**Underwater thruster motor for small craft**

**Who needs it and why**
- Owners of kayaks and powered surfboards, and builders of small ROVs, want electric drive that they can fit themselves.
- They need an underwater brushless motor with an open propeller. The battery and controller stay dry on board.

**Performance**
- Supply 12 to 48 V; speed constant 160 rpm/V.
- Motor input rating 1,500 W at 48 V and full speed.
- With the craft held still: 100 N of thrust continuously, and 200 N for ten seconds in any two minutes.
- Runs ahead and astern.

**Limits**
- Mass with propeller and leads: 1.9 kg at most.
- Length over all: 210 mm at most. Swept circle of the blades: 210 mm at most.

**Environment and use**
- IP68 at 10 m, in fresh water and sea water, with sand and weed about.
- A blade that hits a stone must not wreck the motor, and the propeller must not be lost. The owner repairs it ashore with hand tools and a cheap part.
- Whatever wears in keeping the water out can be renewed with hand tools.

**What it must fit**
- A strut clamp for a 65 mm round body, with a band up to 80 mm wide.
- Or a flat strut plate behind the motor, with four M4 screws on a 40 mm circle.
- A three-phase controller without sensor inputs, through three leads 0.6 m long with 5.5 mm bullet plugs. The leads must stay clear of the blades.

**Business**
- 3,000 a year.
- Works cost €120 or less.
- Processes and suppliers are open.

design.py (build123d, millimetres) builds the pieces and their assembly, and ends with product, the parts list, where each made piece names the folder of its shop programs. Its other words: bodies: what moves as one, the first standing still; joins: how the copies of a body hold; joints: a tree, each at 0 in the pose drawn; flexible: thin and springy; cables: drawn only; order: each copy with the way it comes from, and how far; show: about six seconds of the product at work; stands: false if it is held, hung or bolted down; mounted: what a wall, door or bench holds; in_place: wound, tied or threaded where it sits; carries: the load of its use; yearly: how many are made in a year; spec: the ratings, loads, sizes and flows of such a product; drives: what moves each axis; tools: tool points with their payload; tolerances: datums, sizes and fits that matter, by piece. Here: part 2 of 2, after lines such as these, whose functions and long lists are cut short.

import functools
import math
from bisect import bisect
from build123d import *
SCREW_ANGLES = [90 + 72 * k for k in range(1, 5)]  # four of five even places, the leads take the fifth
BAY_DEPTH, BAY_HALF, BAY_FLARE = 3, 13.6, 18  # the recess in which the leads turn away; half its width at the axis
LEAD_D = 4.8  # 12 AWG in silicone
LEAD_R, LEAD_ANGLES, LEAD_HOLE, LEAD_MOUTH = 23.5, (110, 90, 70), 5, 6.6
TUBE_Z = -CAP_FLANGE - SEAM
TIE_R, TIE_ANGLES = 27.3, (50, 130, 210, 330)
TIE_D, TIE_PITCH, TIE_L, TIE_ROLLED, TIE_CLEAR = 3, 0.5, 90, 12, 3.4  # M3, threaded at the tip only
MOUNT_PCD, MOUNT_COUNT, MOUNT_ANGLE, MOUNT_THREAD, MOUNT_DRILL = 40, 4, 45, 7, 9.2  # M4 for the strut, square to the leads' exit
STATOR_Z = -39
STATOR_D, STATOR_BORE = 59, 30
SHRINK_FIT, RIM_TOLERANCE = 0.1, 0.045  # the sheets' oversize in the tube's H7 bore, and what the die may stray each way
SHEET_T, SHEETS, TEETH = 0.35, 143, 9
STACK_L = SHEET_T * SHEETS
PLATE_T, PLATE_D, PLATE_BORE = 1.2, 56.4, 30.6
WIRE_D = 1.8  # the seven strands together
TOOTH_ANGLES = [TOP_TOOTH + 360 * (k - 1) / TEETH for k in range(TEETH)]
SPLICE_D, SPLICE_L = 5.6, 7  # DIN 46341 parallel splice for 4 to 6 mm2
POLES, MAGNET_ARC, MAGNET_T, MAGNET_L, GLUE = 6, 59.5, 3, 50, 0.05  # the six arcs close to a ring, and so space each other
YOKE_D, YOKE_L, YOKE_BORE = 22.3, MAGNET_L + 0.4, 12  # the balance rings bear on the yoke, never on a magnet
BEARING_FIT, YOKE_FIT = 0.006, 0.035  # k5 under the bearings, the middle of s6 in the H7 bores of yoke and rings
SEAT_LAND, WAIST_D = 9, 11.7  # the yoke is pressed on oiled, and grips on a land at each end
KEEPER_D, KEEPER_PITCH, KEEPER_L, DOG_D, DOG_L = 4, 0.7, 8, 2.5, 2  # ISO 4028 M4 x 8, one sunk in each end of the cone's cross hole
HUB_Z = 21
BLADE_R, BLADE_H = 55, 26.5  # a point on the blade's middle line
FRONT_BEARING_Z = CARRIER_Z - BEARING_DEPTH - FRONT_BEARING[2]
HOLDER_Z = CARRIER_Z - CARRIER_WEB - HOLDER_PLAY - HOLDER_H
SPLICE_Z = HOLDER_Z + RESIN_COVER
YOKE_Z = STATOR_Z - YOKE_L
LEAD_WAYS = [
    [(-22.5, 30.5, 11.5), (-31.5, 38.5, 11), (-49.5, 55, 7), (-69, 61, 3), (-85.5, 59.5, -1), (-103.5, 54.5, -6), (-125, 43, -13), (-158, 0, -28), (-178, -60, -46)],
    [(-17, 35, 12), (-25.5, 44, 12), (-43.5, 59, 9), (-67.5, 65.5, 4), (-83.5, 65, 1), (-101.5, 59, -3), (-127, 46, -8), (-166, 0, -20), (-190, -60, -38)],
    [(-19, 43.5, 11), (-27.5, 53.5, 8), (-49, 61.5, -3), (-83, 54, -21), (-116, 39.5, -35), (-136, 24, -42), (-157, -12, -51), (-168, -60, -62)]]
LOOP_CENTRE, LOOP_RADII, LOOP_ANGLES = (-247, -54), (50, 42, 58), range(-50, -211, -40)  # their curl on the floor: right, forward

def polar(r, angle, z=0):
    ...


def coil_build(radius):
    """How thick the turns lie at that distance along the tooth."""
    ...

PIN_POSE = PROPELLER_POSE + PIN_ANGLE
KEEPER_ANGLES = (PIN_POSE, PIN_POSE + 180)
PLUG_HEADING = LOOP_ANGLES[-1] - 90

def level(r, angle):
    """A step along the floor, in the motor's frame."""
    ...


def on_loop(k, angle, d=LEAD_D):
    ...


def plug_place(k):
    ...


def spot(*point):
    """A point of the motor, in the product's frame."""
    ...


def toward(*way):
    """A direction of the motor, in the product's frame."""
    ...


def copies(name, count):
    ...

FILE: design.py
def cable(d, finish, points):
    return {"d": d, "finish": finish, "through": [["housing", spot(p), toward(way)] for p, way in points]}


def lead(k):
    """From its splice through holder, carrier, grommet and cap, round a bend of three diameters, and away to its plug."""
    hole, way = polar(LEAD_R, LEAD_ANGLES[k], -BAY_DEPTH), [Vector(p) for p in LEAD_WAYS[k]]
    loop = [(on_loop(k, a), level(1, a - 90)) for a in LOOP_ANGLES]
    aside, rise = Vector(way[0].X - hole.X, way[0].Y - hole.Y).normalized(), way[0].Z - hole.Z
    points = [(polar(LEAD_R, LEAD_ANGLES[k], SPLICE_Z + SPLICE_L), UP), (hole, UP), (hole + (aside + UP) * rise, aside)]
    way = [points[-1][0], *(p for p in way if (p - hole).dot(aside) > rise + 2 * LEAD_D), loop[0][0]]
    points += [(p, (p - before).normalized() + (after - p).normalized()) for before, p, after in zip(way, way[1:], way[2:])]
    return cable(LEAD_D, "black rubber", [*points, *loop, (plug_place(k), level(1, PLUG_HEADING))])


def coil_end(tooth, radius, way):
    """A point in the turns of a coil, at its front (way 1) or rear end."""
    return polar(radius, TOOTH_ANGLES[tooth], STATOR_Z - STACK_L / 2 + way * (STACK_L / 2 + PLATE_T + coil_build(radius)))


def jumper(first, last, radius, way):
    """The wire from one coil to another, laid in an arc over the coil ends between them."""
    a, b = TOOTH_ANGLES[first], TOOTH_ANGLES[last]
    z = coil_end(first, radius, way).Z + way * (WIRE_D / 2 + 0.4)
    over = [(polar(radius, angle, z), polar(1, angle + 90)) for angle in range(round(a) + 20, round(b), 20)]
    return cable(WIRE_D, "copper", [(coil_end(first, radius, way), polar(1, a + 90, 0.3 * way)), *over, (coil_end(last, radius, way), polar(1, b + 90, -0.3 * way))])


def tail(k):
    """A phase's start, from its splice out of the resin to its first coil."""
    down = [(polar(LEAD_R, LEAD_ANGLES[k], z), -UP) for z in (SPLICE_Z, HOLDER_Z)]
    end = coil_end(2 - k, JUMPER_R[1], 1)
    return cable(WIRE_D, "copper", [*down, (end, (end - down[-1][0]).normalized() * 2 + UP)])


UP = Vector(0, 0, 1)
JUMPER_R = (18.6, 20.8, 23)  # one track a phase
FRONT, REAR = toward(UP), toward(-UP)
SHEET_COPIES, COIL_COPIES, LINER_COPIES, MAGNET_COPIES = copies("Stator sheet", SHEETS), copies("Coil", TEETH), copies("Slot liner", TEETH), copies("Magnet", POLES)
WEDGE_COPIES, SPLICE_COPIES, POTTING_COPIES, KEEPER_COPIES = copies("Slot wedge", TEETH), copies("Lead splice", 3), copies("Potting", 3), copies("Keeper pin", 2)
TIE_COPIES, SCREW_COPIES = copies("Tie screw", len(TIE_ANGLES)), copies("Cap screw", len(SCREW_ANGLES))
SCREW_SEALS = list(zip(copies("Screw seal ring", len(SCREW_ANGLES)), copies("Screw seal lip", len(SCREW_ANGLES))))
BONDED_SEAL = "bonded seal M4, 4.5 x 7 x 1, stainless with nitrile lip"


def put(what, way=None, travel=30):
    step = {"put": what if isinstance(what, list) else [what]}
    return step | {"from": way, "travel": travel} if way else step


product = {
    "name": "Underwater brushless thruster 65111, 160 rpm/V",
    "yearly": 3000,
    "pieces": {
        "Propeller": {"folder": "propeller", "material": "aluminium A380", "finish": "#f0efec paint"},
        "Housing tube": {"folder": "housing_tube", "material": "aluminium 6061-T6", "finish": "#58595c anodised aluminium"},
        "Front cap": {"folder": "front_cap", "material": "aluminium 6061-T6", "finish": "#1d2227 anodised aluminium"},
        "Bearing carrier": {"folder": "bearing_carrier", "material": "aluminium 6061-T6", "finish": "#1d2227 anodised aluminium"},
        "Rear cap": {"folder": "rear_cap", "material": "aluminium 6061-T6", "finish": "#1d2227 anodised aluminium"},
        "Tie screw": {"folder": "tie_screw", "material": "stainless steel 304", "finish": "stainless steel",
                      "threads": [{"male": True, "d": TIE_D, "pitch": TIE_PITCH, "from": [0, 0, TIE_ROLLED - TIE_L], "to": [0, 0, -TIE_L]}]},
        "Stator sheet": {"folder": "stator_sheet", "material": "electrical steel M270-35A", "finish": "steel"},
        "End plate": {"folder": "end_plate", "material": "PA6-GF30", "finish": "#e8e2cf plastic"},
        "Slot liner": {"folder": "slot_liner", "material": "PET", "finish": "#f3ecd8 plastic", "flexible": True},
        "Slot wedge": {"folder": "slot_wedge", "material": "phenolic laminate", "finish": "#9a8f4e plastic"},
        "Splice holder": {"folder": "splice_holder", "material": "PA6-GF30", "finish": "#e8e2cf plastic"},
        "Shaft": {"folder": "shaft", "material": "stainless steel 316", "finish": "stainless steel"},
        "Shaft sleeve": {"folder": "shaft_sleeve", "material": "stainless steel 316", "finish": "stainless steel"},  # case-hardened
        "Rotor yoke": {"folder": "rotor_yoke", "material": "free-cutting steel 11SMnPb30", "finish": "zinc steel"},
        "Balance ring": {"folder": "balance_ring", "material": "brass C360", "finish": "brass"},
        "Spacer": {"folder": "spacer", "material": "acetal (POM)", "finish": "black plastic"},
        "Seal spacer": {"folder": "seal_spacer", "material": "acetal (POM)", "finish": "black plastic"},
        # Coil, sleeve, potting and grease are bought as wire, cord, resin and paste and formed in place; each is drawn as one solid
        "Coil": {"bought": "enamelled copper winding wire, class H 180 C, 7 x 0.56 mm, 9 turns of a 48 V 31.3 A motor winding", "material": "copper", "finish": "copper", "grams": 18.3},
        "Magnet": {"bought": "neodymium arc magnet N42SH, 28.4 x 22.4 x 50, 59.5 degrees", "material": "neodymium", "finish": "nickel", "grams": 14.8},
        "Magnet sleeve": {"bought": "aramid cord, wound on wet with epoxy", "material": "aramid cord", "finish": "#b79b3c plastic", "grams": 2},
        "Potting": {"bought": "epoxy potting resin", "material": "epoxy", "finish": "black plastic", "grams": 0.2},
        "Seal grease": {"bought": "waterproof marine grease, calcium sulphonate, NLGI 2", "material": "grease", "finish": "#3f7fb5 plastic", "grams": 1},
        "Lead splice": {"bought": "copper crimp splice terminal DIN 46341 A, 4 to 6 mm2", "material": "copper", "finish": "tin", "grams": 1},
        "Lead grommet": {"bought": "rubber grommet, single wire seal with a neck, for 12 AWG in a 7 mm cavity", "material": "silicone", "finish": "black rubber", "grams": 0.2},
        "Bullet plug": {"bought": "bullet plug 5.5 mm, 100 A, gold-plated, with sleeve", "material": "brass", "finish": "gold", "grams": 3},
        "Front bearing outer ring": {"bought": "BEARING 6000"},
        "Front bearing inner ring": {"bought": "BEARING 6000"},
        "Rear bearing outer ring": {"bought": "BEARING 608"},
        "Rear bearing inner ring": {"bought": "BEARING 608"},
        "Wave washer": {"bought": "wave spring washer for bearing 608, 21.6 x 17.8 x 0.3, 30 N", "material": "spring steel", "finish": "bright steel", "grams": 0.277, "flexible": True},
        "Shim": {"bought": "shim washer DIN 988 16 x 22 x 0.5", "material": "spring steel", "finish": "bright steel", "grams": 0.7},
        "Shaft circlip": {"bought": "shaft circlip DIN 471 10 x 1, groove 9.6 x 1.1", "material": "spring steel", "finish": "blackened spring steel", "grams": 0.427},
        "Bearing circlip": {"bought": "bore circlip DIN 472 26 x 1.2, groove 27.2 x 1.3", "material": "spring steel", "finish": "blackened spring steel", "grams": 1.6},
        "Seal circlip": {"bought": "bore circlip DIN 472 22 x 1, groove 23 x 1.1, stainless", "material": "stainless spring steel 301", "finish": "stainless steel", "grams": 1},
        "Lip seal": {"bought": "rotary shaft seal 12 x 22 x 7, pressure type for 2 bar, fkm, stainless spring", "material": "rubber FKM", "finish": "black rubber", "grams": 4.6},
        "Tube O-ring": {"bought": "ORING 59x1.5", "material": "rubber NBR"},
        "Sleeve O-ring": {"bought": "ORING 8x1", "material": "rubber NBR"},
        "Cap screw": {"bought": "ISO4762 M4x16", "material": "stainless steel 316", "finish": "stainless steel"},
        "Screw seal ring": {"bought": BONDED_SEAL, "material": "stainless steel 316", "finish": "stainless steel", "grams": 0.12},
        "Screw seal lip": {"bought": BONDED_SEAL, "material": "rubber NBR", "finish": "black rubber", "grams": 0.01},
        # The drive pin, half-hard, slides in by hand and the hub shuts it in. It is the fuse: elastic at the peak of 3.7 N m, it shears through at
        # 14 to 17 N m (7.07 mm2 x 205 to 235 MPa x 9.95 mm). The yoke's fit and the shaft hold more; the propeller then spins free, and stays on.
        "Drive pin": {"bought": "ISO2338 3x16", "material": "brass C360", "finish": "brass"},
        "Sleeve pin": {"bought": "ISO2338 1.5x12", "material": "stainless steel 316", "finish": "stainless steel"},  # slides in by hand; the spacer shuts it in
        "Keeper pin": {"bought": "dog-point set screw ISO 4028 M4 x 8, stainless A4", "material": "stainless steel 316", "finish": "stainless steel", "grams": 0.55,
                       "threads": [{"male": True, "d": KEEPER_D, "pitch": KEEPER_PITCH, "from": [0, 0, 0], "to": [0, 0, DOG_L - KEEPER_L]}]},
    },
    "bodies": {
        "housing": ["Housing tube-1"],
        "rotor": ["Shaft-1", "Rotor yoke-1", *MAGNET_COPIES, *copies("Balance ring", 2), "Magnet sleeve-1", "Front bearing inner ring-1", "Rear bearing inner ring-1",
                  "Shaft circlip-1", "Sleeve O-ring-1", "Shaft sleeve-1", "Sleeve pin-1", "Spacer-1", "Drive pin-1", "Propeller-1", *KEEPER_COPIES],
    },
    "joins": [
        *[[a, b, "glue"] for a, b in zip(SHEET_COPIES, SHEET_COPIES[1:])],  # bonding varnish, cured under pressure
        *[[name, "Housing tube-1", "press"] for name in SHEET_COPIES],  # the hot tube shrinks onto the stack
        ["End plate-1", SHEET_COPIES[0], "glue"], ["End plate-2", SHEET_COPIES[-1], "glue"],
        *[[name, "End plate-1", "tie"] for name in COIL_COPIES],
        *[[name, liner, "glue"] for names in (COIL_COPIES, WEDGE_COPIES) for name, liner in zip(names, LINER_COPIES)],  # impregnating resin
        ["Splice holder-1", "End plate-1", "glue"],
        *[[name, "Splice holder-1", "glue"] for name in POTTING_COPIES], *[[name, resin, "glue"] for name, resin in zip(SPLICE_COPIES, POTTING_COPIES)],
        # Threadlocker that a key undoes; in the hub it also keeps the water out of the thread
        *[[name, "Rear cap-1", "glue"] for name in TIE_COPIES],
        *[[name, "Bearing carrier-1", "glue"] for name in SCREW_COPIES],
        *[[name, "Propeller-1", "glue"] for name in KEEPER_COPIES],
        ["Bearing circlip-1", "Bearing carrier-1", "snap"], ["Seal circlip-1", "Front cap-1", "snap"], ["Shaft circlip-1", "Shaft-1", "snap"],
        *[[name, "Front cap-1", "press"] for name in copies("Lip seal", 2)],  # 0.2 over size when free, drawn as fitted
        *[[name, "Shaft-1", "press"] for name in ("Rotor yoke-1", *copies("Balance ring", 2), "Front bearing inner ring-1", "Rear bearing inner ring-1")],
        *[[name, "Rotor yoke-1", "glue"] for name in MAGNET_COPIES],
        *[["Magnet sleeve-1", name, "glue"] for name in (*MAGNET_COPIES, *copies("Balance ring", 2))],
    ],
    "joints": [{"name": "propeller", "type": "hinge", "on": "housing", "moves": "rotor", "at": spot(0, 0, FRONT_BEARING_Z), "axis": FRONT}],
    # 0.06 N m an ampere: 31.3 A all day under water, 62 A for ten seconds; 7,680 rpm unloaded at 48 V, 1,020 rpm at 30 A with the craft held still
    "drives": [{"joint": "propeller", "by": [SHEET_COPIES[SHEETS // 2], "Magnet-1"], "rated": 1.88, "peak": 3.7, "speed": 7680 * 6, "brake": False}],
    "tools": [{"on": "Propeller-1", "at": spot(0, 0, HUB_Z + BLADE_H), "payload_kg": 10}],
    "carries": [{"on": ["Propeller-1"], "newtons": 200, "way": REAR}],  # the thrust at 62 A, an estimate
    # One rail: three phases of 12 to 48 V from the user's sensorless controller (60 V, 80 A), which stays dry with the battery, the 40 A fuse and the
    # contactor that the stop lanyard opens. The fuse guards only the battery's wires. The winding is guarded by the controller, whose throttle
    # commands phase current: it is set to 31.3 A, with 62 A for ten seconds in any two minutes, and cuts out after two seconds of stall.
    # With 70 milliohm line to line and 0.5 K/W to the water, the coils reach 69 C at 31.3 A and 124 C after a peak; the wire bears 180 C.
    # Each phase runs from its bullet plug through a 12 AWG lead to a potted splice, and on through three coils to the star point.
    # There is no brake, encoder, sensor or board in the thruster.
    "cables": [
        *[lead(k) for k in range(3)],
        *[tail(k) for k in range(3)],
        *[jumper(k, k + 3, JUMPER_R[k], -1) for k in range(3)],
        *[jumper(k + 3, k + 6, JUMPER_R[k], 1) for k in range(3)],
        *[jumper(k, k + 1, JUMPER_R[1], -1) for k in (6, 7)],  # the star point
    ],
    "order": [
        {"group": "carrier", "steps": [
            put("Bearing carrier-1"), put(["Front bearing outer ring-1", "Front bearing inner ring-1"], FRONT), put("Bearing circlip-1", FRONT)]},
        {"group": "stator", "steps": [
            put(SHEET_COPIES[0]), *[put(name, REAR, 10) for name in SHEET_COPIES[1:]],
            put("End plate-1", FRONT, 10), put("End plate-2", REAR, 10), put(LINER_COPIES, REAR, 70), {"put": COIL_COPIES, "in_place": "wound"},
            put(WEDGE_COPIES, REAR, 70),  # then impregnated under vacuum, and baked
            put(SPLICE_COPIES, FRONT),  # crimped and soldered in the open, on tails that are cut to length
            put("Splice holder-1", FRONT, 35),  # down the leads
            {"put": POTTING_COPIES, "in_place": "poured"}]},  # with the leads hanging down, by a needle from the side
        {"group": "rotor", "steps": [
            put("Shaft-1"), put("Balance ring-1", REAR, 80), put("Rotor yoke-1", REAR, 80),
            *[put(name, toward(polar(1, 360 * k / POLES)), 15) for k, name in enumerate(MAGNET_COPIES)],  # each against the first ring
            put("Balance ring-2", REAR),
            {"put": ["Magnet sleeve-1"], "in_place": "wound"},  # then balanced to G2.5 by drilling the rings; those holes differ from rotor to rotor
            put(["Rear bearing outer ring-1", "Rear bearing inner ring-1"], REAR, 15)]},
        {"group": "rear cap", "steps": [put("Rear cap-1"), put("Tube O-ring-2", FRONT), put("Shim-1", FRONT), put("Wave washer-1", FRONT)]},
        {"group": "front cap", "steps": [
            put("Front cap-1"), put("Lip seal-1", FRONT), put("Seal spacer-1", FRONT), put("Seal grease-1", FRONT),  # one shot from a nozzle
            put("Lip seal-2", FRONT), put("Seal circlip-1", FRONT), put("Tube O-ring-1", REAR, 15), put(copies("Lead grommet", 3), REAR, 15)]},
        put("Housing tube-1"),
        put("@stator", REAR, 110),  # leads first, into the bare tube at 180 C
        put("@carrier", FRONT),  # straight down the leads and over the splice holder
        put("@rotor", REAR, 180),  # a tube backs the front bearing's inner ring against the press
        put("Shaft circlip-1", FRONT, 90),
        put("Sleeve O-ring-1", FRONT, 90),
        put("Shaft sleeve-1", FRONT, 90),  # greased, with its hole over the shaft's
        put("@rear cap", REAR),  # it lies on the bench, and the motor comes down on it along two guide rods in its tie holes
        put(TIE_COPIES, FRONT, 110),
        put("@front cap", FRONT, 90),  # down the leads, and over a thin cone that covers the shaft sleeve's cross hole; a wire through that hole keeps the lips from pushing the sleeve back
        *[put(list(pair), FRONT) for pair in SCREW_SEALS],
        put(SCREW_COPIES, FRONT),  # the last one after the leak test, which is made through its hole
        put("Sleeve pin-1", toward(polar(1, PIN_POSE))),
        put("Spacer-1", FRONT, 50),
        put("Drive pin-1", toward(polar(1, PIN_POSE))),
        put("Propeller-1", FRONT, 50),  # with bore and slot packed with the seals' grease, which keeps the water off the bare metal
        *[put(name, toward(polar(1, a)), 15) for name, a in zip(KEEPER_COPIES, KEEPER_ANGLES)],  # in to the groove's floor, and a quarter turn back
        put(copies("Bullet plug", 3), [0, 0, 1]),  # soldered onto the leads
    ],
    "show": [{"move": {"propeller": -360}, "seconds": 1.5}, {"move": {"propeller": -1800}, "seconds": 2.5, "steady": True}, {"move": {"propeller": -1080}, "seconds": 2}],
    "stands": False,
    "mounted": ["Housing tube-1"],  # in the user's clamp; or bolted by the rear cap, through the tie screws
    # The two fits that carry the motor's torque by friction
    "tolerances": {
        "Shaft": {"features": [{"at": [(YOKE_BORE + YOKE_FIT) / 2, 0, z], "size": "js6"} for z in (STATOR_Z - SEAT_LAND / 2, YOKE_Z + SEAT_LAND / 2)]},
        "Stator sheet": {"features": [{"at": [(STATOR_D + SHRINK_FIT) / 2, 0, SHEET_T / 2], "size": [-RIM_TOLERANCE, RIM_TOLERANCE]}]},
        "Housing tube": {"features": [{"at": [STATOR_D / 2, 0, STATOR_Z - STACK_L / 2 - TUBE_Z], "size": "H7"}]},
    },
    "spec": {
        "grams": 1760,
        "volts": 48, "watts": 1500, "ip": 68,
        "mates": [["Rear cap-1", f"PCD {MOUNT_PCD}"]],
        "loads": [{"joint": "propeller", "newton_metres": 3.7}, {"on": "Rear cap-1", "newtons": 200, "way": REAR}],
    },
}
